**Hand-over note: visit to a maker of small electric motors**

They want a three-arm, vision-guided assembly robot station. Two arms grip, the third carries the cameras, and a worktable and a parts rack belong to it. It fits washers and clips to rotors, which people do by hand today. Sales expects 20 stations a year.

- **Work:** The rotors are 28 mm across, 36 mm long and weigh 120 g. At least 8 must wait within reach. Other parts are up to 120 mm wide for one hand and 75 mm for the other. Each hand grips with 100 N. Parts must land within ±0.1 mm.
- **Arms:** 5 kg at each wrist, tool included, 800 mm from the shoulder. The customer's own tools have the ISO 9409-1-50-4-M6 pattern.
- **People:** They work beside it without a fence. After an emergency stop every arm must stand still within 0.5 s, and it must then be possible to free a trapped person by hand. If the mains fails, no arm may sink and no part may drop. People lean on the table's edge with up to 200 N.
- **Place:** 2.0 x 1.25 m of floor with the arms parked, and 2.7 m of clear height. The table top lies at 950 mm, level with the benches beside it. Two people move the station twice a year, so 350 kg is the limit. The floor is concrete and may be drilled.
- **Supply:** 230 V, single phase, 2.9 kW.
- **Air:** Dust and some oil mist. Grease must not reach the rotors.
- **Money:** They would pay about 150,000 euro a station. We can spend 60,000 euro on tooling in all.

Processes and suppliers are open.

The designer's answer:

## What an arm must hold

I make the reach 900 mm (411 upper arm + 368 forearm + 121 wrist) and rate the arm at 6 kg. Stretched out level, the load puts 6 × 9.81 × 0.9 = 53 N m on the shoulder. The arm itself adds about 75 N m by estimate, so J2 holds 128 N m. The second case is a braked stop at full load, estimated at 253 N m in the first seams.

## Where three shoulders go

| Choice | Taken | Alternative, and why it loses |
|---|---|---|
| Stand | One truss on the control cabinet | Three pedestals: each needs its own anchors, and the arms lose their common position at both moves a year |
| Shoulders | Two tilted outward by 45°, the camera arm upright on top | Three upright 182 mm feet in a row: outer shoulders 364 mm apart, against 757 mm now |
| Reducer | Strain wave, 100:1 | Planetary: 3 arc minutes of play is 0.8 mm at 900 mm |
| Links | Sand castings | Seven die-casting dies for 60 arm sets a year would break the tooling budget; the forearm's hollow S can't be bored from solid |
| Jaw drive | Lead screw | Air cylinder: lets go when pressure fails |

## One joint in three sizes

All 18 joints share one layout around a hollow shaft. J3 also takes the large size's shaft, cable tube, encoder and board, which saves set-ups and spares.

| N m at the output | J1, J2 | J3 | J4 to J6 |
|---|---|---|---|
| Needed, load held still | 91, 128 | about 51 | about 20, load centred 200 mm beyond the flange |
| Motor: power / speed × 100 × 0.7 | 147 | 78 | 36 |
| Joint rating | 137 | 67 | 35 |
| Brake × 100 | 240 | 120 | 60 |
| Seam slips at / braked stop (estimates) | 318 / 253 | 192 / 134 | J4: 152 / 120; J5, J6: 76 / 61 |

J1 of the tilted arms sees 128 × sin 45° = 91 N m. A crossed roller bearing takes the tilting moment: 253 N m over its 84 mm roller circle is 3 kN a side.

The links join by a spigot in a collar with radial M4 screws, and a pin clocks each seam. The first seams take 24 screws each, as 20 would slip at 265 N m, only 5% above a braked stop. The upper arm's slim root has two rows of screws.

With no fence, each joint should feel contact. Its torque flange therefore has eight thin spokes, four of them with strain gauges. A 20-bit ring reads the output itself: 0.9 m × 2π / 2²⁰ = 5 µm at the flange.

## Hands that hold without current

A motor turns an M6 screw of 1 mm lead, which locks itself. Its nut pushes each knuckle's 23 mm tail with up to 570 N, by estimate. That gives 570 × 23 / 100 = 131 N at the long jaws and 570 × 23 / 57 = 230 N at the short ones. They open to 140 and 85 mm. A sprung knee keeps the pads parallel as they close, and opens by up to 25° when the inner link meets the work first. On the long fingers it also gives under a light pinch, well short of 131 N.

## Wires inside, camera cables outside

Power and bus run down the joints' hollow shafts and twist there. The cameras need two 6 mm cables and one of 4.5 mm, and the wrist's tubes have an 8 mm bore. These cables go outside in a 30 mm hose, and the camera arm's joint ranges are cut to what the hose follows. The gripper leads are strapped outside too, with loops for full turns.

## Keeping it on the floor

The truss is two 12 mm plates, 82 mm apart, with ribs and a spine between them. Their laser-cut edges set the 45° faces, so nothing is welded and re-machined. The cabinet stands on a 20 mm steel plate of 55 kg with levelling casters.

If the mains fails, three raised arms can put an estimated 1,320 N m on the cabinet, whose weight rights about 600. The rest is 720 / (2 × 0.53) = 0.7 kN on each of two floor anchors, so each corner gets a bracket.

## Table and rack

The 10 mm top overhangs its beams by 255 mm. There, 200 N bends it by about 1 mm. The table is tied to cabinet and rack. The rack slopes by 29° and holds nine rotors in a basket. The 13 mm between rows takes an 8 mm fingertip with its pad. One long tip also carries a shoe that lines rotors up; with its screw heads it is 12.7 mm thick, so picking with it needs a test.

## Pieces and processes

| Family | Material | Process, and what it asks |
|---|---|---|
| Arm bases, housings, forearms | A356-T6 | Sand cast: 4.5 mm walls round a core; seats milled |
| Torque flanges, rotor shafts | 42CrMo4 | Turned; spokes and flats milled |
| Motor carriers, shields, cable tubes | 6061-T6 | Turned; a carrier's seats bored in one holding |
| Caps, bands, camera hood | PA12 | Powder printed: no moulds |
| Gripper links; knuckles, followers | 6061-T6; 7075-T6 | Milled, anodised |
| Truss, deck, table top | 6061-T6 plate | Laser cut, drilled and tapped |
| Floor plate, brackets; panels | S235; DC01 | Laser cut; brackets bent once |
| Posts, table and rack frames | 6063-T6 profile | Sawn, tapped |
| Nests | Acetal | Milled; kind to rotors |
| Basket | 304 wire, strip and plate | Cut or bent, welded |

Gears, bearings, motors, brakes, encoders, controllers, cameras, computer and safety relay are bought.

## Building and opening it

1. Each motor is built in its carrier and slid into the housing. Gear, bearing and torque flange follow from the front, and the board from behind.
2. Cabinet and truss go together, then the arms from the base outward: join the plug pair, push the joint on, drive the radial screws, close the band over them.
3. Grippers, camera head, table and rack follow, then hose and leads. Side panels and floor anchors come last.

For service, three screws free a cap and show the drive board. Gear, brake and encoder are held by screws and one nut, so a joint comes apart in reverse.

## Verdicts

| Target | Verdict |
|---|---|
| 5 kg at 800 mm | Met on estimated link masses. It asks 5 × 9.81 × 0.8 + 75 = 114 of J2's 137 N m. Centred 200 mm beyond the flange, it asks 5 × 9.81 × 1.0 + 75 = 124, so the links must be weighed first |
| ±0.1 mm | To be tested; encoder step is 5 µm |
| Part widths 120 and 75 mm | Met: 140 and 85 mm. The rotor shoe juts 14 mm past one long pad, so broad parts need it unscrewed |
| Grip 100 N | Missed at the long jaws with parallel pads: the knee gives at 20 N or less. It must sit 26 mm out, as on the short jaws, not 16: the lever turns to 81 − 26 × 80 / 18 = −35 mm, and a grip near the pads' ends shuts it. Each outer link then stands 10 mm further out, toward the other arm's hand, and needs a fork 14 mm deep for the follower. The room between the two hands has to be worked out first. Short jaws: 230 N by estimate near the pads' ends, to be tested |
| Washers and clips onto rotors | To be tested: one short jaw has a claw to lift them, the other a ring foot to press them home. The buyer must be asked what force the clips need |
| 8 rotors waiting | Met: 9, the farthest 0.65 m from the near arm's shoulder; picking between the rows to be tested |
| Tool pattern | Met: four M6 on 50 mm, 31.5 mm recess, 6 mm pin |
| No fence | Not shown. Near people the tool must slow from 1 to 0.25 m/s, but nothing in the model sees them: it needs a scanner, or stays at 0.25 m/s. Contact forces must be measured against ISO/TS 15066, which allows 140 N on a clamped finger, so the short jaws' 230 N needs a lower motor limit |
| Stop in 0.5 s | To be tested. Worst case, J2 descending at 45°/s: 0.785 × 15 kg m² / (160 − 128) = 0.37 s |
| Freeing a person | To be tested: a key and selector release one joint, its motor shorted to slow it. Missed for a finger in the jaws, whose screw locks: on each gripper, one pin between outer link and follower must pull out from the side, so that the jaw swings free. What keeps that pin in during work has to be worked out, and whether a hand can pull it at full grip must be tested |
| Mains failure | Brakes exceed the held load at every joint and the screws lock; to be tested |
| Leaning, 200 N | Met for strength: 200 × 255 / (352 × 10² / 6) = 9 MPa, and the top yields at about 240. The edge dips by about 1 mm; whether parts still land within ±0.1 mm is to be tested |
| Floor 2.0 x 1.25 m | Met: about 1.72 x 1.10 m, mains cord aside |
| Height 2.7 m | Met: about 2.4 m with the camera arm straight up |
| Table at 950 mm | Met |
| 350 kg, movable | Met by estimate: 280 kg. The cabinet has casters; table and rack are unscrewed and carried |
| 230 V, 2.9 kW | Not shown yet. Open brakes and grippers take 3 × 36 + 2 × 24 = 156 W. With all three arms' drives at 15 A, the station would take (3 × 720 + 156 + 450 + 120) / 0.9 = 3.2 kW, so their moves are planned to stay within 38 A together, peaks included: (38 × 48 + 156 + 450 + 120) / 0.9 = 2.83 kW. That leaves 2% on an assumed efficiency of 0.9, so the draw must be measured, and the 38 A lowered if it is over |
| Dust, mist, grease | To be tested; lip seals, O-rings and gaskets close the arms. The cabinet breathes through filter fans and the lenses lie open, so a trial must show how fast they foul. The jaws' screw, nut and knuckle tails lie open toward the work, where grease could reach the rotors, so they run on a dry film. Whether it lasts, and whether the screw still locks, is to be tested |
| Price and tooling | Not costed: parts, labour and the seven castings' patterns need quotes before release. Castings, prints, laser-cut plate and shared joint parts serve it |

Weak spots:

- J1 to J3 at full power want 1,450 W, and a controller gives 720 W continuously, so moves are planned within that.
- The joints have no hard stops; software limits protect the wires.
- The station relies on its anchors. Run unbolted after a move, it could tip, so a switch at each anchor must hold the drives off. That need is missed: where a switch sits so that only a tight nut closes it, and how its lead reaches the safety relay, has to be worked out. Meanwhile the mains switch stays padlocked after a move until all four nuts are tight.
- With the long pads parallel, a force at their end, 73 mm beyond the follower's pin, opens the knee with a lever of 81 − 16 × 80 / 18 = 10 mm. The spring holds only 48 N × 4.5 mm against it, so the knee gives at about 20 N, or sooner if the force acts nearer the palm, and the tips curl inward.

Not yet in the model that follows, but needed before its release: anchor switches, the jaws' release pins, and long knuckles and outer links with the knee further out.

design.py (build123d, millimetres) builds the pieces and their assembly, and ends with product, the parts list, where each made piece names the folder of its shop programs. Its other words: bodies: what moves as one, the first standing still; joins: how the copies of a body hold; joints: a tree, each at 0 in the pose drawn; stops: copies that meet at the end of a range; loops: pins that close a linkage; couples: gears, screws, belts and cables; followers: pushed along until they touch; springs: their two ends; order: each copy with the way it comes from, and how far; show: about six seconds of the product at work; stands: false if it is held, hung or bolted down; mounted: what a wall, door or bench holds; yearly: how many are made in a year; spec: the ratings, loads, sizes and flows of such a product; drives: what moves each axis; tools: tool points with their payload; harnesses: wires and cables with their ends, holds and runs, cut to length. Part 1 of 5:

FILE: design.py
"""Three-arm vision-guided assembly station: two gripper arms and a camera arm on a truss, with cabinet, table and rack."""
import math
from collections import namedtuple
from functools import cache

from build123d import *


# ---------------------------------------------------------------- arm
SHOULDER_H, UPPER_ARM, FOREARM, WRIST, ELBOW_ASIDE = 135, 411, 368, 121, 6
UPPER_ARM_ASIDE, FOREARM_ASIDE = 151, 123
RANGES, SPEEDS = (360, 360, 150, 360, 360, 360), (150, 150, 180, 225, 225, 225)  # to each side of the stretched arm
# The joints have no stops. In the station the controllers end J2 and J5 before a link strikes the stand or a tool the forearm, and the camera arm where its hose does
STATION_LIMITS = {**{f"{arm} J{k}": (-limit, limit) for arm in ("near", "far") for k, limit in ((2, 95), (5, 125))},
                  "top J1": (-150, 90), "top J2": (-45, 95), "top J3": (-150, 90), "top J4": (-120, 180), "top J5": (-120, 20), "top J6": (-80, 80)}
POSES = {"near": (-31, -46, -74.5, -142, 87, 36), "far": (-138.5, 69, 62, -32, 84, 55), "top": (-55, 59.5, -100, 37.5, -110.5, -34)}
RATIO = 100
WALL, CAP_WALL = 4.5, 2.5
COLLAR_W, SEAM_GAP, BAND_T, CAP_GAP = 12, 1, 1.5, 0.5
BAND_SCREW_Z = -SEAM_GAP - COLLAR_W / 2
CORD, GLAND, GROOVE_W, GROOVE_Z, LIP_H = 2, 1.7, 2.6, 2.1, 4.5  # a cap's O-ring is greased, and squeezed 15% across whatever the height of the posts
SPOKES, SPOKE_DEPTH, SPOKE_FILLET, GAUGE_T = 8, 10, 2.2, 0.4
TUBE_Z = -3  # where the cable tube begins in the torque flange
GAUGE_RING_W, GAUGE_BOARD_W, GAUGE_BOARD_T = 2, 22, 1
BRAKE_H, BRAKE_SEAT, EAR_T, POST_H, BOARD_T = 15, 5, 2, 20, 1.6
POST_ANGLES = (90, 210, 330)
# The inductive encoder reads both rings all round, so a ring or a board that is up to 0.2 off the axis gives no false angle.
READER_T, READ_GAP, RING_T, RING_HUB_H = 3, 0.6, 1.8, 11  # the reader under the board; its air gap, which may be 0.3 to 0.9; the output ring, and its hub above the board
PRESS, PIN_PRESS, JOURNAL_FIT, SLIP, BOND = 0.04, 0.03, 0.01, 0.06, 0.08  # interferences, play and glue gap, on the diameter
REGISTER = 0.02  # play of the pilots that centre the three parts of a gear on each other
HUB_PLAY, SHAFT_FLAT = 0.03, 0.6  # wave generator, brake disc and encoder ring slide over flats of the rotor shaft
NUT_THREAD, NUT_PITCH = 4, 1  # the fine thread that holds the wave generator
SHAFT_SEAL_W, WAVE_FLAT = 4, 7  # the seal on the wave generator's neck; the length of the flat in its hub
KEY_PIN, KEY_PIN_LEN, KEY_PIN_OUT, KEYWAY_DEPTH = 4, 10, 4, 8.5  # the pin that clocks a seam
CLIP_AT, CLIP_TURN, TIE_H = Vector(20, 0, -7), Rot(Z=180), 20  # where the wires are tied: in a spigot, and above a drive board


class Joint:
    """One size of joint. Its z runs from the housing's front face back to the cap; the housing's branch points along +x."""

    def __init__(self, **sizes):
        vars(self).update(sizes)
        self.collar = 2 * (self.radius - 0.5 - BAND_T)
        self.reach = self.width = COLLAR_W
        self.hub = self.hub_circle + self.hub_head + 5
        self.web_z = self.hub_z - 1 - SPOKE_DEPTH
        self.first_spoke = 360 / max(self.seam_screws, 16)  # each spoke meets the rim between two seam screws
        self.gauge_angle = self.first_spoke + 135  # the gauge board lies over a spoke without gauges
        self.race_end = self.hub_z + self.race_w
        self.boss_z = self.gear_end - self.gear_len
        self.carrier_z = self.race_end + self.spline_t
        self.shelf = self.carrier_z + self.carrier_t
        self.shelf_end = self.shelf + 2 * self.bolt
        self.shield_z = self.gear_end + 1
        self.shield_end = self.shield_z + 3
        self.wave_z = self.gear_end - self.wave_hub
        self.nut_z = self.wave_z - NUT_THREAD - self.seal_w
        self.stator_z = self.shield_end + 1
        self.stator_end = self.stator_z + self.stator_len
        self.front_bearing = self.stator_z + 3.5 - self.bearing_w
        self.seal_z = self.front_bearing - 2 - SHAFT_SEAL_W
        self.brake_z = self.stator_end + 6
        self.rear_bearing = self.brake_z - 1 - self.bearing_w
        self.carrier_end = self.brake_z + BRAKE_SEAT
        self.board_z = self.carrier_end + EAR_T + POST_H
        self.ring_z = self.board_z - READER_T - READ_GAP
        self.shaft_top = self.ring_z - RING_T - 1.5
        self.post_end = self.board_z + BOARD_T + POST_H
        self.cap_z = self.length + CAP_GAP
        self.shaft_end = self.shaft - 1
        self.shoulder = self.shaft + 3
        self.tube_end = self.tube - 1
        self.tube_bore = self.tube - 4
        self.board_hole = self.tube + 7


# Both screw circles hold over 2.5 times the peak torque by friction (0.15, grade 12.9). Rated torque is the motor's at full speed, at 70% efficiency, or the gear's if less;
# peak is the limit that the controller sets. The gears have the standard series' long cups (gear_len, from the boss's face); the circular spline's flange and the wave generator's hub are made to order.
# radius, length, top and crown are the outside
LARGE = Joint(name="Large", radius=61, length=124, top=162, crown=49, bore=114, spigot=106, seam_screws=24, can=97, gear=92, pitch=80, gear_size=32, gear_len=44, gear_end=54.5, boss_t=7, wave_w=14, wave_hub=14,
              hub_z=4, pilot_end=26, race=84, race_bore=30, race_w=12, spline_t=8, carrier_t=3, bolt=4, bolt_z=8, bolt_len=25, bolt_circle=105, bolts=16,
              hub_bolts=10, hub_bolt=6, hub_head=10, hub_len=25, hub_circle=42, spoke=3.5,
              stator=85, gap=53, stator_len=30, lead_r=36, shaft=25, bearing=37, bearing_w=7, tube=19, shaft_seal=35, tube_seal=27, seal_w=4, brake=62, encoder=48, post_r=36, board=88, bundle=5,
              rated=137, peak=160, watts=550, holds=2.4, kit="Large")
MEDIUM = Joint(name="Medium", radius=56, length=126, top=162, crown=41, bore=104, spigot=96, seam_screws=16, can=86, gear=80, pitch=64, gear_size=25, gear_len=37, gear_end=54.5, boss_t=6, wave_w=10, wave_hub=14,
               hub_z=4, pilot_end=26, race=70, race_bore=24, race_w=13.5, spline_t=6.5, carrier_t=3, bolt=4, bolt_z=8, bolt_len=25, bolt_circle=95, bolts=12,
               hub_bolts=10, hub_bolt=5, hub_head=8.5, hub_len=30, hub_circle=32, spoke=3,
               stator=72, gap=46, stator_len=30, lead_r=30, shaft=25, bearing=37, bearing_w=7, tube=19, shaft_seal=35, tube_seal=27, seal_w=4, brake=56, encoder=48, post_r=36, board=88, bundle=5,
               rated=67, peak=95, watts=350, holds=1.2, kit="Large")  # kit: whose shaft, seals, encoder and board it takes
SMALL = Joint(name="Small", radius=45, length=112, top=148, crown=34, bore=83, spigot=76, seam_screws=8, can=66, gear=61, pitch=51, gear_size=20, gear_len=33.5, gear_end=46.5, boss_t=6, wave_w=8, wave_hub=12,
              hub_z=7, pilot_end=22, race=56, race_bore=17, race_w=10, spline_t=4, carrier_t=2, bolt=3, bolt_z=8, bolt_len=20, bolt_circle=75, bolts=12,
              hub_bolts=10, hub_bolt=4, hub_head=7, hub_len=25, hub_circle=25, spoke=2,
              stator=55, gap=34, stator_len=22, lead_r=22, shaft=17, bearing=26, bearing_w=5, tube=12, shaft_seal=26, tube_seal=18, seal_w=3, brake=48, encoder=38, post_r=28, board=74, bundle=4,
              rated=35, peak=50, watts=200, holds=0.6, kit="Small")
# At 500 N of friction a screw, the seams first slip in bending at 318 (large), 192 (medium), 152 (forearm's root) and 76 N m (small); a braked stop with the full load
# puts 253, 134, 120 and 61 N m on them. The upper arm's slim root takes 222 N m, so it has two rows of screws, which hold 304.
Seam = namedtuple("Seam", "collar spigot seam_screws reach width")
ROOT, FOREARM_ROOT = Seam(SMALL.collar, SMALL.spigot, 16, 2 * COLLAR_W, 2 * COLLAR_W), Seam(SMALL.collar, SMALL.spigot, 16, COLLAR_W, COLLAR_W)

# A housing is a barrel with a branch: joint, belly and rear radius, the branch's height, its rows (radius, x), the blend, the size of the seam at its end, and whether that end is a spigot.
Housing = namedtuple("Housing", "joint belly rear height rows blend seam male", defaults=(False,))
TURRET = Housing(LARGE, 62.5, 60, 68, ((52, 0), (57, 35), (60.5, 68)), 6, LARGE)
SHOULDER = Housing(LARGE, 63, 60, 70, ((53, 0), (51.5, 55), (44.5, 100)), 14, ROOT)
UPPER = Housing(MEDIUM, 57, 52, 67, ((51, 0), (47, 62), (39.5, 130), (38, 215), (44.5, 287)), 24, ROOT, True)
ELBOW = Housing(SMALL, 48.5, 46.5, 56, ((45, 0), (50, 35), (55.5, 65)), 12, MEDIUM)
WRIST_TEE = Housing(SMALL, ELBOW.belly, ELBOW.rear, 60, ((42, 0), (43, 25), (44.5, 50)), 8, SMALL)
# Elbow and wrist end in a slanted face, high beside the branch, and share a dome. Its rows: (x, z) on the low and the high side, and half the width.
SLANT, SLANT_Z, SLANT_FACE, DOME_ROUND = 20, 94, (-1, 50.5, 47.7), 11  # the face's outline: its middle and its two half axes
DOME_ROWS = (((-44, 106), (42, 124), 44), ((-38, 128), (33, 139), 36.5), ((-31.5, 141.5), (22, 150.5), 27))
GASKET_T, GASKET_SQUEEZE, GASKET_INSET, DOME_LIP = 2, 0.65, (1, 4.4), (6.4, 7.8, 3)  # the lip's two insets and its height
HOUSINGS = (TURRET, SHOULDER, UPPER, ELBOW, WRIST_TEE, WRIST_TEE)
FOREARM_Z = (ELBOW.height + SEAM_GAP + COLLAR_W, FOREARM - WRIST_TEE.rows[-1][1] - COLLAR_W)
FOREARM_R, FOREARM_WAIST = 44.5, 33.5
FOOT_BOLTS, FOOT_CORNER, FOOT_WAIST, FOOT_T, FOOT_BOSS_H = 150, 16, 84, 12, 19
FOOT_PIN, FOOT_PINS = 5, ((-48, -73), (48, 73))
BASE_TOP = SHOULDER_H - TURRET.height - SEAM_GAP
SOCKET_X, SOCKET_Z, SOCKET_BORE, SOCKET_FLANGE, SOCKET_BOLTS = 78, 32, 20, 26, 20  # the flange of an M17 socket
M8_SOCKET_PITCH = 0.5  # the mounting thread of an M8 panel socket
LIGHT_R, LIGHT_H = 42, 8
TOOL_LEN = WRIST - WRIST_TEE.height - SEAM_GAP
TOOL_CIRCLE, TOOL_RIM, TOOL_RECESS, TOOL_PIN = 50, 63, 31.5, 6  # ISO 9409-1-50-4-M6
TOOL_FLOOR, TOOL_BOARD, TOOL_POST_R, TOOL_POST_H = 17, 58, 24, 5
TOOL_SOCKET_Z, TOOL_SOCKET_R, TOOL_SOCKET_ANGLES = -39, 40, (0, 180)

# ---------------------------------------------------------------- gripper: z out of the flange, the jaws open along x
GRIP_D, COUPLING_H, GRIP_ROOF, PALM_Z, PALM_STEP, PALM_TOP = 75, 16, 41, 50, 56, 81
PALM_W, NOSE_W, FINGER_W, KNUCKLE_W, OUTER_W, INNER_W, LINK_PLAY, PIVOT_D = 40, 24, 22, 12, 27, 36, 0.2, 4
OUTER_PIVOT, INNER_PIVOT, HUB_D = (31, 63), (13, 70), 11
OUTER_SIDES, INNER_FORKS = (-7, 9), (14, 11)  # the outer link's faces, from the line of its pins; the depth of the inner link's forks
KNEE_FORK, HEEL_FORK, WRAP, WRAP_STOP = 8, 12, 25, 7  # the depth of the outer link's forks; how far a knee opens, and the corner of the knuckle that stops it
KNEE_SPRING, SPRING_WIRE, SPRING_LEN, SPRING_AT = 6, 1, 19, 4.5
TAIL, TAIL_LEVEL, KNOB_D, TAIL_NECK, TAIL_ROOT = 23, 11, 6, 3, 10  # the knuckle's tail lies level at this link angle
PIVOT_PLAY, NUT_GUIDE, THRUST, THRUST_Z = 0.04, 16, (19, 4), 43.5  # the bore that guides the nut; the thrust bearing AXK 0619 with its two washers
GRIP_LEAD, GRIP_BORE, GRIP_FLOOR, GRIP_SCREW_Z, GRIP_SOCKET_Z, GRIP_MOTOR, GRIP_EARS = 1, 69, 8, 20.5, 32, (38, 23), 47
PIVOT_BUSH, LINK_BUSH, PALM_BUSH = 5.5, 6, 5  # every pin turns in PTFE-lined bushes, at 50 MPa at most of the 140 that they bear: their seat, and their lengths in links and palm
PAD_T, PAD_IN, TIP_T, TIP_START, TONGUE, TIP_SCREWS = 2, 7, 6, 7, (7, 24), (12, 20)  # the follower's tongue, to which a fingertip is screwed: thickness and end
RING_FOOT, RING_FOOT_T, TOE_SCREWS, CLAW_W, CLAW_LEN, CLAW_PIN = (38, 22), 3, (-7.5, 7.5), 8, 24, (3, 30, 6)  # the claw's pin: diameter, length and place
SHOE_X, SHOE_Y, SHOE_Z, SHOE_T, SHOE_SCREWS = (14.2, 25), (56, 83), 22, 3, [(x, 64) for x in (-5, 5)]  # the shoe's cheek, in the fingertip's frame; its tab and screws
Gripper = namedtuple("Gripper", "name link knee finger stroke opening payload")
GRIPPERS = {"near": Gripper("Long", 100, (16, 19), 73, 140, 28, 2.5), "far": Gripper("Short", 57, (26, 18), 42, 85, 20, 5)}

# ---------------------------------------------------------------- camera head: z out of the flange, x up
HEAD_PLATE_T, HEAD_SHELF_X, HEAD_SHELF_T = 8, -24, 8
EYE_Y, EYE_Z, EYE_SWIVEL, HORN_H, SADDLE_T, CAMERA, LENS_D, LENS_END = 31, 55, 8, 30, 4, 29, 38, 98
EYE_PIVOT, HORN_D, HORN_BUSH = 47, 16, 18  # each camera swivels under its lens mount, near its centre of mass; turned right in, the lenses stay 10 apart
# Sections of the shell: z, half the width, and its corners from below: keel (x, y), hip (x), shoulder (x), eave (x, y), ridge (x, y).
HeadRow = namedtuple("HeadRow", "z half keel hip shoulder eave ridge")
HEAD_ROWS = [HeadRow(*row) for row in ((0, 44, (-41, 30), -27, 24, (53, 19), (56, 9)), (HEAD_PLATE_T, 44, (-41, 30), -27, 24, (53, 19), (56, 9)), (22, 45, (-41, 30), -27, 30, (62, 24), (66, 10)),
                                       (42, 50, (-46, 32), -28, 42, (68, 38), (75, 12)), (60, 65, (-64, 44), -44, 50, (70, 50), (80, 14)), (88, 66, (-72, 44), -50, 60, (72, 58), (83, 15)),
                                       (114, 64, (-68, 44), -47, 62, (73, 53), (82, 15)), (133, 61, (-54, 46), -36, 44, (72, 42), (78, 13)), (147, 58, (-38, 44), -22, 4, (14, 44), (18, 12)))]
HEAD_ROUNDS, HEAD_SEAM = (16, 5), (-12, 8)  # the chin's and the hood's corners; the seam between them starts at this x, and rises by this angle
HEAD_WINDOW = ((7, 160), (4, 130), (1, 112), (24, 98), (44, 102), (56, 120), (66, 136), (66, 160))  # the lenses look out under the brow
CHIN_RECESS = (42, 127)  # between the two cheeks: half its width, and its z
SCOOPS = ((0, 34, 0, 116, 13), (13, 26, 42, 82, 26))  # y and z of the point, y and z of the mouth, and its width
SCOOP_DEPTH, GRILLE, GRILLE_T, GRILLE_AT, GRILLE_TURN = 11, (46, 26), 3, (80, 38, 107), 22
C_MOUNT = (25.4, 0.794)  # 1-32 UN: diameter and pitch
HEAD_WALL = 3
LENS_SOCKET = Vector(20, 0, 56)  # of the focus driver, on the barrel's outer side
HOSE_D, ARM_CABLE_D, STOP_CABLE_D, CABLE_D = 30, 10, 5.5, 5
PORT_AT, PORT_TILT, PORT_PITCH, PORT_BOSS, PORT_WALL, PORT_H = (24, -56, 48), (20, 15), 19, 23, 3, 4  # three sockets in the hood's cheek aim outward and down, past the wrist
HOLDER_AT, HOLDER_LEN, HOLDER_WALL, HOLDER_FOOT, HOLDER_LUGS = 100, 24, 4, 5, 12  # the hose's clamp lies in line with the middle socket, behind the plugs
STRAP_W, STRAP_T, UPPER_STRAP, FOREARM_STRAP, BUCKLE_ANGLE = 18, 2, 138, {HOSE_D: 162, CABLE_D: 195}, -125

# ---------------------------------------------------------------- truss and cabinet
DECK_Z, DECK_T, CABINET, CORNER_CUT = 850, 15, 600, 58
BALLAST_Z, BALLAST_T, CASTER_AT = 100, 20, 228
PANEL_T, PANEL_SCREWS = 1.5, (-165, 0, 165)
PANEL_PIN, PANEL_PINS = (5, 20), (-90, 90)  # a panel hangs on two pins in the deck's edge while its screws are out
SHOULDER_AT, SHOULDER_TILT, SHOULDER_PLATE, SHOULDER_T = (-158, 283, 990), 45, 180, 15
TOP_AT, TOP_T = (-61, 0, 1222), 20
TRUSS_T, WEB_GAP = 12, 82
WEB_X = tuple(SHOULDER_AT[0] + s * (WEB_GAP + TRUSS_T) / 2 for s in (-1, 1))
TRUSS_H = TOP_AT[2] - TOP_T - DECK_Z
WEB_FOOT_SCREWS, WEB_TOP_SCREWS, SHOULDER_SCREWS, SPINE_SCREWS = (-205, -65, 65, 205), (-45, 45), (-50, 50), (35, 145, 255)
RIB_AT, RIB_LEAN, RIB_LEN, RIB_SCREWS = (95, 232), 13, 200, (-80, 0, 80)
STAY_W, STAY_SCREWS = 84, (22, 68)
DECK_SLOT, DECK_SLOTS, SPARE_HOLE, SPARE_TAPS = (90, 50), ((120, -215), (180, 130)), (-250, -150), ((-270, 0), (-150, -145))
SMALL_TAPS = ((-233, -207), (-233, 0), (-233, 207), (-270, -38), (-34, -287), (34, -287))
CONTROLLER, CONTROLLER_X, CONTROLLER_PITCH = (280, 150, 440), -70, 160  # compact controllers, as three of full size don't fit the cabinet
COMPUTER, COMPUTER_X = (150, 300, 300), 160
Gland, GLAND_PITCH = namedtuple("Gland", "thread length flats height bore"), 1.5  # EN 60423 threads
ARM_GLAND, LEAD_GLAND, HOSE_FITTING = Gland(32, 12, 36, 28, ARM_CABLE_D), Gland(16, 15, 19, 22, STOP_CABLE_D), Gland(25, 12, 37, 32, HOSE_D)
GLAND_PLATE, GLAND_PLATE_T, GLAND_PLATE_PITCH = (122, 66), 4, (108, 46)
# If the mains fail, the brakes of three raised arms put up to 1320 N m on the cabinet, whose weight rights 600: the rest is 670 N on each of two floor anchors.
BRACKET, BRACKET_T, BRACKET_R, BRACKET_SCREWS, BRACKET_SLOT, ANCHOR_X = (66, 76, 135), 6, 8, (-29, 29), 10, 47  # foot, width and height; the slots follow the casters' levelling
HOOK_AT = (-225, 520)
ENTRY_Y, ENTRY_Z, HOSE_AT, STOP_CABLE_AT = {"near": -180, "top": -50, "far": 50}, 480, (0, 180), (265, -30)
CAMERA_PORTS = (170, 20)  # on the computer
RAIL_Z, FAN_Y, FAN_Z, INLET_AT = 640, 110, 260, (130, 480)

# ---------------------------------------------------------------- table and rack
PROFILE, SLOT_DEPTH, FOOT_H, LOW_BEAM_Z = 30, 9, 30, 85
TABLE_Z, TABLE_T, TABLE_X, TABLE_Y, FRAME_TOP, SILL_Z = 950, 10, (-1000, -650), 260, 1550, 985
DOCK_Y, DOCK_X = 120, -255
SHELF_X, SHELF_Y, SHELF_T, TABLE_BACK = (-1012, -715), (292, 485), 20, -632
END_BLOCK_Y, END_BLOCK_W, END_BLOCK_SCREWS = 322, 90, (-22, 22)
END_BLOCKS = {"Shelf end block": (SHELF_X[1] + 4, 38, 92, 22), "Shelf end cover": (SHELF_X[1] + 42.5, 32, 88, 36)}  # x of the face, thickness, height, radius of the shoulders
FENCE_AT, FENCE_LEN, FENCE_BOLTS = (-982, -268), 170, (25, 145)
# nests: length, width, height, places
FIXTURE, TRAY, PIN_NEST, GAUGE_BLOCK = (92, 92, 27), (98, 98, 22), (50, 50, 22), (30, 36, 52)
TRAYS, GAUGE_BLOCKS, PIN_NEST_AT, WHITE_PLATE, WHITE_PLATE_AT = ((-744, -8), (-744, 170)), ((-861, -192), (-842, -10), (-830, 172)), (-660, 22), (110, 170, 12), (-930, 105)
TABLE_TAPS = ((-785, -143), (-650, -60), (-642, 195), (-700, -285))
GAUGE_SLOT, GAUGE_SLOT_Z, WHITE_PLATE_HOLE = (16, 4, 3), 40, ((-19, 34), 36)
ROTOR_D, ROTOR_H, ROTOR_BORE, ROTOR_HELD = 28, 36, 8, 254  # the last: from the flange to the end of a rotor in the long jaws
POCKET_PITCH, CRADLE_Z, CRADLE_DEPTH = (51, 41), 28, 5  # 13 mm between two rows take a fingertip with 2.5 mm to spare on each side
STOP_BOX, STOP_BOX_AT, STOP_SCREWS = (40, 250, 220), (335, 850), (770, 860)
STOP_CONTROLS = (80, 10, -35, -80)  # on the box's far side: reset button, key switch for the arm, selector for the joint, release button
RACK_AT, RACK_SLOPE, RACK_LEN, RACK_W, RACK_LEG_X = (-1250, -470, 1196), 29, 790, 235, TABLE_X
RACK_TIE_Z, RACK_TIE_H, RACK_TIE_T, RACK_TIE_PITCH = (200, 660), 80, 4, 50  # two plates tie each inner leg to the table's: 150 N at the rack's top is 310 N in a plate
STRETCHER_Z = (115, 560)  # two on each side make the rack's legs a rigid frame
BUFFER, BUFFER_X = (50, 20), 410
BASKET, BASKET_WIRE, BASKET_FEET, INFILL_T = (330, 148, 110), 4, (-112, 72), 8
HOOP_Z, END_WIRE_Z, FLOOR_WIRE_Y, RIM_H, RIM_T, RIM_R, END_PLATE = (56, 80), (14, 34), (-58, -19, 19, 58), 13, 1.5, 2, (138, 26)

# ---------------------------------------------------------------- features
UP = (Align.CENTER, Align.CENTER, Align.MIN)
X, Y, Z = Vector(1, 0, 0), Vector(0, 1, 0), Vector(0, 0, 1)
CUT = Mode.SUBTRACT
PITCH = {2: 0.4, 3: 0.5, 4: 0.7, 5: 0.8, 6: 1, 8: 1.25, 10: 1.5, 12: 1.75, 16: 2}
CAP_HEAD, BUTTON_HEAD, SUNK_HEAD, WASHER_T = {3: 5.5, 4: 7, 5: 8.5, 6: 10, 8: 13}, 1.9, 2.24, 1.6
Bore = namedtuple("Bore", "at along d depth kind sink fine", defaults=("drill", 0, 0))  # kind: drill, tap, ream or flat; fine: the pitch of a thread that isn't coarse


def polar(r, angle, z=0):
    return Vector(r * math.cos(math.radians(angle)), r * math.sin(math.radians(angle)), z)


def around(count, first=0):
    return [first + k * 360 / count for k in range(count)]


def spot(place, *point):
    """A point of a frame, seen from outside it."""
    return (place * Pos(*point)).position


def way(place, direction):
    return spot(place, direction) - place.position


def outline(points, plane=Plane.XY, radius=0):
    with BuildSketch(plane) as sketch:
        with BuildLine():
            Polyline(*points, close=True)
        make_face()
        if radius:
            fillet(sketch.vertices(), radius)
    return sketch.sketch


def curved(rows, plane=Plane.XZ):
    """Half the section of a round body whose side is a curve through rows (radius, height)."""
    with BuildSketch(plane) as sketch:
        with BuildLine():
            Spline(*rows)
            Polyline(rows[-1], (0, rows[-1][1]), (0, rows[0][1]), rows[0])
        make_face()
    return sketch.sketch


def turned(outside, inside=None, mode=Mode.ADD):
    """Revolves rows (diameter, z) about z."""
    inside = inside or [(0, outside[0][1]), (0, outside[-1][1])]
    revolve(outline([(d / 2, z) for d, z in (*outside, *inside[::-1])], Plane.XZ), Axis.Z, mode=mode)


def disc(d, z0, z1, mode=Mode.ADD, at=Location()):
    with Locations(at * Pos(0, 0, z0)):
        Cylinder(d / 2, z1 - z0, align=UP, mode=mode)


def block(xs, ys, zs, mode=Mode.ADD):
    with Locations(tuple(sum(s) / 2 for s in (xs, ys, zs))):
        Box(*(abs(s[1] - s[0]) for s in (xs, ys, zs)), mode=mode)


def oblong(w, h, x=0, y=0):
    return [(x - w / 2, y - h / 2), (x + w / 2, y - h / 2), (x + w / 2, y + h / 2), (x - w / 2, y + h / 2)]


def both_sides(half):
    return [*half, *((-u, v) for u, v in half[::-1])]


def pitch_of(h):
    return (h.fine or PITCH[h.d]) if h.kind == "tap" else 0


def drill(holes):
    """Cuts a list of holes; a thread is drawn at its major diameter, with three pitches of core hole below it."""
    tools = []
    for h in holes:
        r, core = h.d / 2, (h.d - pitch_of(h)) / 2 if h.kind == "tap" else 0
        mouth = [(h.sink / 2, 0), (r, h.sink / 2 - r)] if h.sink else [(r, 0)]
        floor = [(r, h.depth), (core, h.depth), (core, h.depth + 3 * pitch_of(h))] if core else [(r, h.depth)]
        tool = Solid.revolve(outline([(0, 0), *mouth, *floor, (0, floor[-1][1])], Plane.XZ).face(), 360, Axis.Z)
        tools.append(Plane(h.at, z_dir=h.along) * tool)
    add(tools, mode=CUT)


def counterbored(at, along, screw, sunk, through, room=1):
    return [Bore(at, along, CAP_HEAD[screw] + room, sunk, "flat"), Bore(Vector(at) + along * sunk, along, clearance(screw), through - sunk)]


def clearance(screw):
    return {3: 3.4, 4: 4.5, 5: 5.5, 6: 6.6, 8: 9, 10: 12}[screw]


def moved(place, holes):
    return [h._replace(at=spot(place, h.at), along=way(place, h.along)) for h in holes]


# ---------------------------------------------------------------- standard parts
def make_screw(standard, d, length):
    with BuildPart() as part:
        if standard == "ISO4762":
            head = [(d, 0), (CAP_HEAD[d], 0), (CAP_HEAD[d], d)]
        elif standard == "ISO7380":
            head = [(d, 0), (BUTTON_HEAD * d, 0), (1.7 * d, 0.25 * d), (0.9 * d, 0.55 * d)]
        else:
            head = [(d, (1 - SUNK_HEAD) * d / 2), (SUNK_HEAD * d, 0)]
        turned([(d, -length), *head])
        with BuildSketch(Plane.XY.offset(head[-1][1])):
            RegularPolygon(0.36 * d, 6)
        extrude(amount=-0.4 * d, mode=CUT)
    return part.part


def make_set_screw():
    with BuildPart() as part:
        turned([(2.3, -3), (3, -2.65), (3, 0)])
        with BuildSketch():
            RegularPolygon(0.75, 6, major_radius=False)
        extrude(amount=-1.2, mode=CUT)
    return part.part


def make_dowel(d, length):
    with BuildPart() as part:
        turned([(0.8 * d, 0), (d, 0.1 * d), (d, length - 0.1 * d), (0.8 * d, length)])
    return part.part


def make_ring(outer, inner, z0, z1):
    with BuildPart() as part:
        disc(outer, z0, z1)
        disc(inner, z0, z1, CUT)
    return part.part


def make_nut(d, flats, height):
    with BuildPart() as part:
        with BuildSketch():
            RegularPolygon(flats / 2, 6, major_radius=False)
            Circle(d / 2, mode=CUT)
        extrude(amount=height)
    return part.part


def post_threads(height):
    return (8, 9) if height > 10 else (6, 4.6)


def make_post(height):
    """Hexagon spacer, M3 male and female."""
    male, female = post_threads(height)
    with BuildPart() as part:
        with BuildSketch():
            RegularPolygon(2.5, 6, major_radius=False)
        extrude(amount=height)
        disc(3, -male, 0)
        disc(3, height - female, height, CUT)
    return part.part


# ---------------------------------------------------------------- seams: a spigot in a collar, a pin in a keyway, radial screws, a band over them
def seam_angles(j):
    """They straddle the key pin at 0 and the band's screw at 90 degrees."""
    return around(j.seam_screws, 90 + 180 / max(j.seam_screws, FOREARM_ROOT.seam_screws))


def seam_screws(j, r):
    """Where the screws cross that radius, row by row."""
    return [polar(r, a, -SEAM_GAP - z) for z in range(COLLAR_W // 2, j.width, COLLAR_W) for a in seam_angles(j)]


def outward(p):
    return Vector(p.X, p.Y).normalized()


def collar_holes(j):
    """In the frame of the joint that the collar takes."""
    r, wall = j.collar / 2, (j.collar - j.spigot) / 2
    return [*(Bore(p, -outward(p), 4.2, wall + 1, sink=SUNK_HEAD * 4 + 0.6) for p in seam_screws(j, r)), Bore(polar(r, 90, BAND_SCREW_Z), -Y, 3, wall + 1.2, "tap")]


def spigot_holes(j):
    return [*(Bore(p, -outward(p), 4, 9.6, "tap") for p in seam_screws(j, j.spigot / 2)), Bore((j.spigot / 2, 0, BAND_SCREW_Z), -X, KEY_PIN - PIN_PRESS, 9, "ream")]


def cut_keyway(j, seam):
    with Locations(seam * Pos(j.spigot / 2 - 1, 0, -SEAM_GAP)):
        Box(10, KEY_PIN + HUB_PLAY, KEYWAY_DEPTH, align=(Align.MIN, Align.CENTER, Align.MAX), mode=CUT)


def add_collar(j, seam):
    disc(j.collar, -SEAM_GAP - j.width, -SEAM_GAP, at=seam)
    drill(moved(seam, [Bore((0, 0, -SEAM_GAP), -Z, j.spigot, j.reach + 4, sink=j.spigot + 1), *collar_holes(j)]))
    cut_keyway(j, seam)


def add_spigot(j, seam):
    disc(j.spigot - SLIP, -SEAM_GAP - j.reach, -SEAM_GAP, at=seam)
    disc(j.spigot - 16, -SEAM_GAP - j.reach, 8, CUT, seam)
    drill(moved(seam, spigot_holes(j)))


def make_seam_band(j):
    with BuildPart() as part:
        z0, z1, d = -SEAM_GAP - j.width + 0.2, -SEAM_GAP - 0.2, j.collar + 2 * BAND_T
        turned([(d - 0.8, z0), (d, z0 + 0.4), (d, z1 - 0.4), (d - 0.8, z1)], [(j.collar, z0), (j.collar, z1)])
        block((-0.4, 0.4), (-d, 0), (z0, z1), CUT)  # the slit lets it spring over the collar
        drill([Bore((0, d / 2, BAND_SCREW_Z), -Y, clearance(3), 3)])
    return part.part


# ---------------------------------------------------------------- cast links
BARREL_PLANE = Plane((0, 0, 0), -X, Y)


def branch_plane(h):
    return Plane((0, 0, h.height), Z, Y)


def branch_axis(h):
    return Axis((0, 0, h.height), X)


def branch_seam(h):
    """The frame of the seam at the branch's end."""
    end = h.rows[-1][1]
    return Plane((end - SEAM_GAP, 0, h.height), Z, -X).location if h.male else Plane((end + h.seam.width + SEAM_GAP, 0, h.height), Z, X).location


@cache
def housing_skin(h):
    j = h.joint
    with BuildPart() as skin:
        revolve(curved([(j.radius, 0), (h.belly, j.length / 2), (h.rear, j.length)], BARREL_PLANE), Axis.Z)
        revolve(curved(h.rows, branch_plane(h)), branch_axis(h))
        sides = skin.faces().filter_by(GeomType.PLANE, reverse=True)
        fillet([e for e in skin.edges() if sum(e in side.edges() for side in sides) == 2], h.blend)
    return skin.part


SLANT_PLANE = Plane(Pos(0, 0, SLANT_Z) * Rot(Y=-SLANT))


def slant_outline(rise=0, inset=0):
    middle, long, wide = SLANT_FACE
    with BuildSketch(SLANT_PLANE.offset(rise)) as sketch, Locations((middle, 0)):
        Ellipse(long - inset, wide - inset)
    return sketch.sketch


def cap_seat(h):
    return 2 * (h.rear - WALL) + 2.5


@cache
def housing_room(h):
    """What the core leaves unmachined: the barrel behind the shelf, and the branch."""
    j, last = h.joint, h.rows[-1]
    with BuildPart() as room:
        revolve(curved([(r - WALL, x) for r, x in (*h.rows[:-1], (last[0] - 1, last[1] - (7 if h.male else 3)))], branch_plane(h)), branch_axis(h))
        disc(2 * j.radius - 1, 0, j.shelf_end + 2, CUT)
        disc(2 * j.radius + 6, j.length - (9 if j is SMALL else 4), j.top, CUT)
        side = [((j.radius + 1 if j is SMALL else h.belly) - WALL - 0.3, j.shelf_end), (h.belly - WALL - 0.3, 0.65 * j.length), (h.rear - WALL - (0 if j is SMALL else 1.5), j.length)]
        barrel = revolve(outline([(0, j.shelf_end), *side, (0, j.length)], BARREL_PLANE), Axis.Z, mode=Mode.PRIVATE).solid()
        add(barrel.fillet(2, barrel.edges().sort_by(Axis.Z)[:1]))
    return room.part


def gear_screws(j):
    return [polar(j.bolt_circle / 2, a) for a in around(j.bolts, 180 / j.bolts)]


def shelf_holes(j):
    return [Bore(p + Z * j.shelf, Z, j.bolt, 2 * j.bolt, "tap") for p in gear_screws(j)]


def make_housing(h):
    j = h.joint
    with BuildPart() as part:
        add(housing_skin(h))
        add(housing_room(h), mode=CUT)
        turned([(j.bore + 1, 0), (j.bore, 0.5), (j.bore, j.shelf), (j.can, j.shelf), (j.can, j.shelf_end + 1)], mode=CUT)
        if j is SMALL:
            split(bisect_by=SLANT_PLANE, keep=Keep.BOTTOM)
        else:
            turned([(cap_seat(h), j.length - 5), (cap_seat(h), j.length - 0.5), (cap_seat(h) + 1, j.length), (2 * h.rear + 2, j.length), (2 * h.rear + 2, j.top)], mode=CUT)
        (add_spigot if h.male else add_collar)(h.seam, branch_seam(h))
        drill(shelf_holes(j))
    return part.part


FOREARM_SEAMS = (Plane((0, 0, ELBOW.height), Y, -Z).location, Plane((0, FOREARM_ASIDE, FOREARM_Z[1] - SEAM_GAP), Y, -Z).location)


def forearm_row(z):
    """Offset, radius and the stretch of the level section, at height z of the S."""
    span = FOREARM_Z[1] - FOREARM_Z[0]
    t = (z - FOREARM_Z[0]) / span
    return FOREARM_ASIDE * t * t * (3 - 2 * t), FOREARM_R - (FOREARM_R - FOREARM_WAIST) * math.sin(math.pi * t), math.hypot(1, 6 * t * (1 - t) * FOREARM_ASIDE / span)


def forearm_body(z0, z1, grow=0, count=13):
    sections = []
    for k in range(count):
        z = z0 + (z1 - z0) * k / (count - 1)
        y, r, stretch = forearm_row(z)
        sections.append(Wire([Edge.make_ellipse((r + grow) * stretch, r + grow, Plane((0, y, z), Y, Z))]))
    return Solid.make_loft(sections)


def forearm_room():
    return forearm_body(FOREARM_Z[0] + 3, FOREARM_Z[1] - 7, -WALL)


def make_forearm():
    with BuildPart() as part:
        add(forearm_body(*FOREARM_Z))
        add(forearm_room(), mode=CUT)
        add_collar(FOREARM_ROOT, FOREARM_SEAMS[0])
        add_spigot(SMALL, FOREARM_SEAMS[1])
    return part.part


FOOT_HOLES = [(x * FOOT_BOLTS / 2, y * FOOT_BOLTS / 2) for x in (-1, 1) for y in (-1, 1)]
BASE_SEAM = Pos(0, 0, BASE_TOP + SEAM_GAP)
BASE_HOLES = [h for p in FOOT_HOLES for h in counterbored((*p, FOOT_BOSS_H), -Z, 8, FOOT_BOSS_H - FOOT_T, FOOT_BOSS_H)]
BASE_PINS = [Bore((*p, 0), Z, FOOT_PIN + HUB_PLAY, FOOT_T + 1, "ream") for p in FOOT_PINS]
SOCKET_PLACE, SOCKET_SCREWS = Plane((SOCKET_X, 0, SOCKET_Z), Y, X).location, oblong(SOCKET_BOLTS, SOCKET_BOLTS)
BASE_SOCKET = moved(SOCKET_PLACE, [Bore((0, 0, 0), -Z, SOCKET_BORE, 26), *(Bore((*p, 0), -Z, 3, 7, "tap") for p in SOCKET_SCREWS)])


def foot_outline(z, inset):
    corner = FOOT_BOLTS / 2 * math.sqrt(2)
    with BuildSketch(Plane.XY.offset(z)) as sketch:
        with BuildLine():
            for a in around(4, 45):
                lobe = [polar(corner, a) + polar(FOOT_CORNER - inset, a + turn) for turn in (-56, 0, 56)]
                ThreePointArc(*lobe)
                ThreePointArc(lobe[2], polar(FOOT_WAIST - inset, a + 45), polar(corner, a + 90) + polar(FOOT_CORNER - inset, a + 34))
        make_face()
    return sketch.sketch


@cache
def base_skin():
    neck = LARGE.radius - 0.5
    with BuildPart() as skin:
        loft([foot_outline(0, 0), foot_outline(FOOT_T - 2, 0.5), foot_outline(FOOT_T, 2)], ruled=True)
        with BuildSketch(BARREL_PLANE):
            with BuildLine():
                RadiusArc((80, FOOT_T), (neck + 1.5, 30), 20)
                Polyline((neck + 1.5, 30), (neck, BASE_TOP - COLLAR_W), (0, BASE_TOP - COLLAR_W), (0, FOOT_T), (80, FOOT_T))
            make_face()
        revolve(axis=Axis.Z)
        with Locations(*((*p, FOOT_T) for p in FOOT_HOLES)):
            Cone(13, 10.5, FOOT_BOSS_H - FOOT_T, align=UP)
        for a in around(4, 45):  # a rib from each boss into the flare
            loft([outline(oblong(42, width, 83), Plane((0, 0, z), polar(1, a), Z), 3) for width, z in ((22, FOOT_T), (12, FOOT_BOSS_H - 1))])
        loft([outline(oblong(34, 36, SOCKET_X - 14), Plane.XY.offset(FOOT_T), 4), outline(oblong(31, 32, SOCKET_X - 14), Plane.XY.offset(SOCKET_Z + 16), 4)])
    return skin.part


BASE_ROOM = [(118, 0), (112, BASE_TOP - COLLAR_W - 3)]


def make_arm_base():
    with BuildPart() as part:
        add(base_skin())
        turned(BASE_ROOM, mode=CUT)
        add_collar(LARGE, BASE_SEAM)
        block((SOCKET_X, SOCKET_X + 6), (-20, 20), (SOCKET_Z - 16, SOCKET_Z + 18), CUT)
        drill(BASE_HOLES + BASE_PINS + BASE_SOCKET)
    return part.part


def posts(j):
    return [polar(j.post_r, a) for a in POST_ANGLES]


def cap_rows(h, inset=0):
    j = h.joint
    return [(h.rear - inset, j.cap_z), ((h.rear + j.crown) / 2 + 1.5 - inset, (j.cap_z + j.top) / 2), (j.crown - inset * 0.6, j.top - inset)]


def make_cap(h, lit=False):
    j = h.joint
    with BuildPart() as part:
        revolve(curved(cap_rows(h)), Axis.Z)
        if lit:
            turned([(2 * h.rear, j.top - LIGHT_H), (2 * h.rear, j.top)], [(2 * LIGHT_R, j.top - LIGHT_H), (2 * LIGHT_R, j.top)], CUT)
            roof = [(2 * j.crown, j.top - LIGHT_H - CAP_WALL), (2 * (LIGHT_R - CAP_WALL), j.top - LIGHT_H - CAP_WALL), (2 * (LIGHT_R - CAP_WALL), j.top - CAP_WALL)]
        else:
            fillet(part.edges().sort_by(Axis.Z)[-1], 9)
            roof = [(2 * j.crown - 1, j.top - 7), (2 * j.crown - 10, j.top - CAP_WALL)]
        lip, (middle_r, middle_z) = cap_seat(h) - 0.5, cap_rows(h, CAP_WALL)[1]
        root, start, low, high = cap_seat(h) - 2 * GLAND, j.length - LIP_H, j.length - GROOVE_Z - GROOVE_W / 2, j.length - GROOVE_Z + GROOVE_W / 2
        turned([(lip - 0.6, start), (lip, start + 0.3), (lip, low), (root, low), (root, high), (lip, high), (lip, j.cap_z)])
        turned([(root - 3, start), (root - 3, j.cap_z + 1), (lip - 0.5, j.cap_z + 4), (2 * middle_r, middle_z), *roof], mode=CUT)
        for p in posts(j):
            disc(9, j.post_end, j.top - CAP_WALL + 0.1, at=Pos(p))
        drill([hole for p in posts(j) for hole in counterbored(p + Z * j.top, -Z, 3, j.top - j.post_end - 2, j.top - j.post_end)])
        for s in (-1, 1):
            block((-4, 4), (s * (lip / 2 + 1), s * (h.rear + 1)), (j.cap_z, j.cap_z + 1), CUT)  # pry notches
        if lit:
            drill([Bore((-LIGHT_R - 3.5, 0, j.top - LIGHT_H), -Z, 5, CAP_WALL + 1)])  # for the lamp's lead
    return part.part


def dome_section(row, inset=0, drop=0):
    low, high = (Vector(x, 0, z - drop) for x, z in row[:2])
    with BuildSketch(Plane((low + high) / 2, high - low, (high - low).cross(Y))) as sketch:
        Ellipse((high - low).length / 2 - inset, row[2] - inset)
    return sketch.sketch


def make_wrist_cap():
    """It stands on the joint's three posts, and so squeezes its gasket by a third. The lip finds the housing's mouth."""
    j, (outer, inner, height) = SMALL, DOME_LIP
    with BuildPart() as skin:
        loft([slant_outline(GASKET_T - GASKET_SQUEEZE, 0.3), *map(dome_section, DOME_ROWS)])
        fillet(skin.edges().sort_by(Axis.Z)[-1], DOME_ROUND)
    with BuildPart() as room:
        loft([Pos(1, 0) * slant_outline(4.5, CAP_WALL + 1), *(dome_section(row, CAP_WALL - 0.3, CAP_WALL * (row is DOME_ROWS[-1])) for row in DOME_ROWS)])
        fillet(room.edges().sort_by(Axis.Z)[-1], DOME_ROUND - CAP_WALL)
        for p in posts(j):
            disc(9, j.post_end, j.top + 10, CUT, Pos(p))
    with BuildPart() as part:
        add(skin.part)
        add(room.part, mode=CUT)
        extrude(slant_outline(2, outer), 2 + height, dir=-Z)
        extrude(slant_outline(2, inner), 3 + height, dir=Z, both=True, mode=CUT)
        drill([hole for p in posts(j) for hole in counterbored(p + Z * (j.top + 5), -Z, 3, j.top + 3 - j.post_end, j.top + 5 - j.post_end)])
    return part.part


def make_cap_gasket():
    with BuildPart() as part:
        with BuildSketch():
            for inset, mode in zip(GASKET_INSET, (Mode.ADD, CUT)):
                Ellipse(SLANT_FACE[1] - inset, SLANT_FACE[2] - inset, mode=mode)
        extrude(amount=GASKET_T)
    return part.part


def make_light_ring():
    top, inner = LARGE.top, 2 * LIGHT_R + 0.2
    with BuildPart() as part:
        turned([(104.5, top - LIGHT_H), (100, top - 2), (95, top)], [(99, top - LIGHT_H), (99, top - LIGHT_H + 3), (inner, top - LIGHT_H + 3), (inner, top)])
    return part.part


def make_o_ring(h):
    """As it lies stretched in the cap's groove."""
    with BuildPart() as part:
        Torus(cap_seat(h) / 2 - GLAND + CORD / 2, CORD / 2)
    return part.part


# ---------------------------------------------------------------- inside a joint, all
def torque_flange_rows(j):
    """One pilot centres both the roller bearing and the flexspline."""
    front, spigot, land, pilot, rim, back, recess = -SEAM_GAP - COLLAR_W, j.spigot - SLIP, j.bore - 4, j.race_bore - REGISTER, j.spigot - 16, j.web_z + SPOKE_DEPTH, j.tube + 2
    behind_seal = [(rim + 6, 3), (rim + 6, back)] if back > 3 else []
    return ([(spigot - 1, front), (spigot, front + 0.5), (spigot, -SEAM_GAP), (land, -SEAM_GAP), (land, 2.5), (land - 0.6, 3), *behind_seal,
             (j.hub - 2, back), (j.hub - 2, j.hub_z), (pilot, j.hub_z), (pilot, j.pilot_end - 0.5), (pilot - 1, j.pilot_end)],
            [(rim, front), (rim, j.web_z), (recess, j.web_z), (recess, TUBE_Z), (j.tube_end, TUBE_Z), (j.tube_end, j.pilot_end)])


def hub_screws(j):
    return [polar(j.hub_circle / 2, a, j.web_z) for a in around(j.hub_bolts, 180 / j.hub_bolts)]


def spoke_windows(j):
    """The spokes are thin round the axis and deep along it: peak torque bends them by 500 to 600 microstrain at the gauges (1.1 mV/V) and 220 MPa at the root."""
    with BuildSketch(Plane.XY.offset(j.web_z)) as windows:
        Circle(j.spigot / 2 - 9)
        Circle(j.hub / 2, mode=CUT)
        with PolarLocations(j.spigot / 4, SPOKES, j.first_spoke):
            Rectangle(j.spigot / 2, j.spoke, mode=CUT)
        fillet(windows.vertices(), SPOKE_FILLET)
    return windows.sketch


def torque_flange_holes(j):
    """The small flange serves all three wrist joints: the forearm takes all its radial threads, the other collars every second one."""
    return [*(Bore(p, Z, clearance(j.hub_bolt), j.hub_z - j.web_z) for p in hub_screws(j)), *spigot_holes(FOREARM_ROOT if j is SMALL else j)]


def make_torque_flange(j):
    with BuildPart() as part:
        turned(*torque_flange_rows(j))
        extrude(spoke_windows(j), j.hub_z - j.web_z, mode=CUT)
        drill(torque_flange_holes(j))
    return part.part


def make_strain_gauge(j):
    """A flexible ring on the hub joins gauges on both flanks of four spokes. They lie at half depth, where a tilting moment strains nothing."""
    r, flank, foot = j.hub / 2, j.spoke / 2, j.web_z + SPOKE_DEPTH / 2 + 1.5
    saddle = both_sides([(flank + GAUGE_T, j.web_z - GAUGE_T), (flank + GAUGE_T, foot), (flank, foot), (flank, j.web_z)])
    with BuildPart() as part:
        with BuildSketch(Plane.XY.offset(j.web_z)):
            Circle(r)
            Circle(r - GAUGE_RING_W, mode=CUT)
            with PolarLocations(r + 1.5, 4, j.first_spoke):
                Rectangle(5, j.spoke - 0.4)
        extrude(amount=-GAUGE_T)
        for a in around(4, j.first_spoke):
            extrude(outline(saddle, Plane(polar(r + SPOKE_FILLET + 1.5, a), polar(1, a + 90), polar(1, a))), 1.4, both=True)
    return part.part


def make_gauge_board():
    """The bridge's amplifier, one for all three sizes; x points away from the joint's axis. Its inner edge is bonded and soldered to the gauge ring, and it touches neither spokes nor rim."""
    inner, outer = LARGE.hub / 2 - GAUGE_RING_W, SMALL.spigot / 2 - 9
    with BuildPart() as part:
        with BuildSketch() as sketch:
            with Locations((GAUGE_RING_W - SMALL.hub / 2, 0)):
                Circle(outer)
                Rectangle(outer, GAUGE_BOARD_W, align=(Align.MIN, Align.CENTER), mode=Mode.INTERSECT)
            with Locations((-inner, 0)):
                Circle(inner, mode=CUT)
            fillet([v for v in sketch.vertices() if abs(v.Y) > 1], 1)
        extrude(amount=GAUGE_BOARD_T)
    return part.part


def gauge_board_place(j):
    return Plane(polar(j.hub / 2 - GAUGE_RING_W, j.gauge_angle, j.web_z - GAUGE_T), polar(1, j.gauge_angle), -Z).location


def make_lip_seal(j):
    with BuildPart() as part:
        turned([(j.bore + 0.2, 0.6), (j.bore + 0.2, 3.4)], [(j.bore - 4.6, 0.6), (j.bore - 4.6, 1.4), (j.bore - 2.5, 3.4)])
    return part.part


def make_shaft_seal(shaft, bore, width):
    with BuildPart() as part:
        turned([(bore + 0.1, 0), (bore + 0.1, width)], [(shaft + 1, 0), (shaft - 0.3, 0.6), (shaft - 0.3, 1.2), (shaft + 1.5, width)])
    return part.part


def make_roller_outer_ring(j):
    middle, nose = j.hub_z + j.race_w / 2, j.bolt_circle - CAP_HEAD[j.bolt] - 1
    with BuildPart() as part:
        turned([(nose, j.hub_z), (nose, j.bolt_z), (j.bore - SLIP, j.bolt_z), (j.bore - SLIP, j.race_end)],
               [(j.race + 2, j.hub_z), (j.race + 2, middle - 3), (j.race + 8, middle), (j.race + 2, middle + 3), (j.race + 2, j.race_end)])
        disc(j.race + 12, j.race_end - 1.5, j.race_end, CUT)
        drill([Bore(p + Z * j.bolt_z, Z, clearance(j.bolt), j.race_w) for p in gear_screws(j)])
    return part.part


def cup_boss(j):
    return j.hub_circle + j.hub_bolt + 4

def make_roller_inner_ring(j):
    """The flexspline's boss seats in its recess."""
    middle, d = j.hub_z + j.race_w / 2, j.race + 1.94
    with BuildPart() as part:
        turned([(d, j.hub_z), (d, middle - 3), (d + 6, middle), (d, middle + 3), (d, j.race_end - 0.5), (d - 4, j.race_end)], [(j.race_bore, j.hub_z), (j.race_bore, j.race_end)])
        disc(cup_boss(j) + 1, j.boss_z, j.gear_end, CUT)
        drill([Bore(p, Z, clearance(j.hub_bolt), j.race_end - j.web_z) for p in hub_screws(j)])
    return part.part


def make_circular_spline(j):
    """It is centred in the roller bearing's outer ring, and centres the motor carrier in turn."""
    teeth, end = j.gear_end - j.wave_w, j.shield_z - 0.15
    with BuildPart() as part:
        turned([(j.bore - 1, j.race_end), (j.bore - 1, j.carrier_z), (j.gear - REGISTER, j.carrier_z), (j.gear - REGISTER, end)],
               [(j.pitch + 5, j.race_end), (j.pitch + 5, teeth), (j.pitch + 0.2, teeth), (j.pitch + 0.2, end)])
        turned([(j.race + 12 - REGISTER, z) for z in (j.race_end - 1.2, j.race_end)], [(j.race + 4, z) for z in (j.race_end - 1.2, j.race_end)])
        drill([Bore(p + Z * j.race_end, Z, clearance(j.bolt), j.spline_t) for p in gear_screws(j)])
    return part.part


def make_flexspline(j):
    boss, floor = cup_boss(j), j.boss_z + j.boss_t
    with BuildPart() as part:
        turned([(boss, j.boss_z), (boss, floor - 0.6), (j.pitch, floor - 0.6), (j.pitch, j.gear_end)], [(j.race_bore, j.boss_z), (j.race_bore, floor), (j.pitch - 1.6, floor), (j.pitch - 1.6, j.gear_end)])
        drill([Bore(p, Z, j.hub_bolt, floor - j.web_z) for p in hub_screws(j)])
    return part.part


def cut_hub_bore(j, z0, z1):
    r = (j.shaft_end + HUB_PLAY) / 2
    with BuildSketch(Plane.XY.offset(z0)) as bore:
        Circle(r)
        with Locations((r, 0)):
            Rectangle(2 * SHAFT_FLAT, 2 * r, mode=CUT)
    extrude(bore.sketch, z1 - z0, mode=CUT)


def make_wave_generator(j):
    """Its neck is centred on the shaft's ground journal, carries the shaft seal and bears on the front bearing's inner ring."""
    neck_bore = j.shaft + JOURNAL_FIT + REGISTER
    with BuildPart() as part:
        disc(j.pitch - 1.8, j.gear_end - j.wave_w, j.gear_end)
        disc(j.tube_seal + 11, j.wave_z, j.gear_end)
        disc(j.bearing + 5, j.seal_z - 1, j.gear_end, CUT)
        turned([(j.shoulder, j.seal_z - 1), (j.shoulder, j.front_bearing - 0.8), (j.shoulder - 0.4, j.front_bearing)])
        cut_hub_bore(j, j.wave_z, j.front_bearing)
        disc(neck_bore, j.wave_z + WAVE_FLAT, j.front_bearing, CUT)
    return part.part


def shaft_nut_rows(j, bore=None):
    """It clamps wave generator and front bearing against the shaft's 1.5 mm shoulder, and carries the seal that keeps the gear's grease out of the shaft."""
    d, floor, bore = j.tube_seal + 11, j.nut_z + j.seal_w, bore or j.shaft_end
    return ([(d - 0.6, j.nut_z), (d, j.nut_z + 0.3), (d, j.wave_z - 0.3), (d - 0.6, j.wave_z)],
            [(j.tube_seal + 0.6, j.nut_z), (j.tube_seal, j.nut_z + 0.5), (j.tube_seal, floor), (bore, floor), (bore, j.wave_z)])


def shaft_nut_holes(j):
    """For a pin socket."""
    return [Bore(polar(j.tube_seal / 2 + 2.8, a, j.nut_z), Z, 2.5, j.wave_z - j.nut_z) for a in (90, 270)]


def make_shaft_nut(j):
    with BuildPart() as part:
        turned(*shaft_nut_rows(j))
        drill(shaft_nut_holes(j))
    return part.part


def carrier_rows(j):
    can, stack_end, floor, seat_end = j.can - SLIP, j.stator_end - 3, j.rear_bearing + 0.5, j.rear_bearing + j.bearing_w
    return ([(j.bore - 1, j.carrier_z), (j.bore - 1, j.shelf), (can, j.shelf), (can, j.shelf_end + 1), (j.can - 1, j.shelf_end + 3), (j.can - 1, j.carrier_end - 0.5), (j.can - 2, j.carrier_end)],
            [(j.gear + 1, j.carrier_z), (j.gear, j.carrier_z + 0.5), (j.gear, j.shield_end), (j.stator + 1, j.shield_end), (j.stator, j.shield_end + 0.5), (j.stator, stack_end),
             (j.stator - 2, stack_end), (j.stator - 2, floor), (j.bearing + 0.6, floor), (j.bearing, floor + 0.3), (j.bearing, seat_end), (j.bearing - 3, seat_end), (j.bearing - 3, j.brake_z),
             (j.brake + 0.1, j.brake_z), (j.brake + 0.1, j.carrier_end - 0.3), (j.brake + 0.7, j.carrier_end)])


def winding_groove(j):
    """Outer and inner diameter, top and floor of the room for the stator's end winding, where the rear bearing reaches in under it."""
    return (j.stator - 2, j.bearing + 6, j.rear_bearing + 0.5, j.stator_end + 0.5) if j.rear_bearing < j.stator_end else None


def lead_way(j):
    return Bore((-j.lead_r, 0, j.carrier_end), -Z, 7, j.carrier_end - j.stator_end, "flat")


def carrier_holes(j):
    return [*(Bore(p + Z * j.carrier_end, -Z, 3, 7, "tap") for p in posts(j)), *(Bore(p + Z * j.carrier_z, Z, clearance(j.bolt), j.carrier_t) for p in gear_screws(j))]


def make_motor_carrier(j):
    with BuildPart() as part:
        turned(*carrier_rows(j))
        if groove := winding_groove(j):
            outer, inner, *zs = groove
            turned([(outer, z) for z in zs], [(inner, z) for z in zs], CUT)
        drill([lead_way(j), *carrier_holes(j)])
    return part.part


def shield_rows(j):
    """Its rim lies between the carrier's shoulder and the circular spline, so the press fit only centres it. Its nose holds the seal between gear and motor."""
    d, nose, end, wall = j.gear + 2 * PRESS, j.bearing + 3, j.front_bearing + j.bearing_w, j.seal_z + SHAFT_SEAL_W
    return ([(nose, j.seal_z), (nose, j.shield_z), (d, j.shield_z), (d, j.shield_end - 0.5), (d - 0.6, j.shield_end), (j.bearing + 5, j.shield_end), (j.bearing + 5, end)],
            [(j.shaft_seal + 0.6, j.seal_z), (j.shaft_seal, j.seal_z + 0.5), (j.shaft_seal, wall), (j.shoulder + 1, wall), (j.shoulder + 1, wall + 1),
             (j.bearing, wall + 1), (j.bearing, end - 0.3), (j.bearing + 0.6, end)])


def make_bearing_shield(j):
    with BuildPart() as part:
        turned(*shield_rows(j))
    return part.part


def rotor_shaft_rows(j):
    """The step at the front journal stays 0.5 clear of the step in the wave generator's hub."""
    start, step, seat, end, journal = j.wave_z - NUT_THREAD + 0.3, shaft_flats(j)[0][1], j.front_bearing + j.bearing_w, j.shaft_top, j.shaft + JOURNAL_FIT
    return ([(j.shaft_end - 1.2, start), (j.shaft_end, start + 0.6), (j.shaft_end, step), (journal, step + 1), (journal, seat), (j.shoulder, seat),
             (j.shoulder, j.rear_bearing), (journal, j.rear_bearing), (journal, j.brake_z - 0.5), (j.shaft_end, j.brake_z + 0.5), (j.shaft_end, end - 0.3), (j.shaft_end - 0.6, end)],
            [(j.tube + 1, start), (j.tube + 1, end)])


def shaft_flats(j):
    """From where to where the flats run."""
    return [(j.nut_z - 2, j.wave_z + WAVE_FLAT + 0.5), (j.brake_z + 5, j.board_z)]


def make_rotor_shaft(j):
    with BuildPart() as part:
        turned(*rotor_shaft_rows(j))
        for zs in shaft_flats(j):
            block((j.shaft_end / 2 - SHAFT_FLAT, j.shaft), (-j.shaft, j.shaft), zs, CUT)
    return part.part


def cable_tube_rows(j):
    """Its first stretch is bonded in the torque flange, and the next pressed up to a shoulder; the output encoder ring seats on the other shoulder."""
    d, seat, end = j.tube_end, j.ring_z - RING_T, j.board_z + RING_HUB_H
    return ([(d - 0.6, TUBE_Z), (d - BOND, TUBE_Z + 0.5), (d - BOND, j.pilot_end - 10), (d + PRESS, j.pilot_end - 9.5), (d + PRESS, j.pilot_end), (j.tube, j.pilot_end),
             (j.tube, seat - 0.5), (j.tube - 0.3, seat), (d, seat), (d, end - 0.3), (d - 0.6, end)], [(j.tube_bore, TUBE_Z), (j.tube_bore, end)])


def make_cable_tube(j):
    with BuildPart() as part:
        turned(*cable_tube_rows(j))
    return part.part


def make_grommet(hole, bore):
    """It grips what passes through it; its shank points to -z."""
    with BuildPart() as part:
        turned([(hole + 0.1, -5), (hole + 0.1, 0), (hole + 5, 0), (hole + 5, 2)], [(bore, -5), (bore, 2)])
    return part.part


def make_wire_clip():
    """Its foot is bonded in the bore of a spigot; a cable tie goes through its eye."""
    x, z = CLIP_AT.X + 2.5, CLIP_AT.Z
    with BuildPart() as part:
        block((x + 4.5, x + 10), (-7, 7), (z - 5, z + 5))
        block((x, x + 5), (-2, 2), (z - 5, z + 5))
        disc(SMALL.spigot - 16, -20, 0, Mode.INTERSECT)
        block((x + 2, x + 4.5), (-2, 2), (z - 2.5, z + 2.5), CUT)
    return part.part
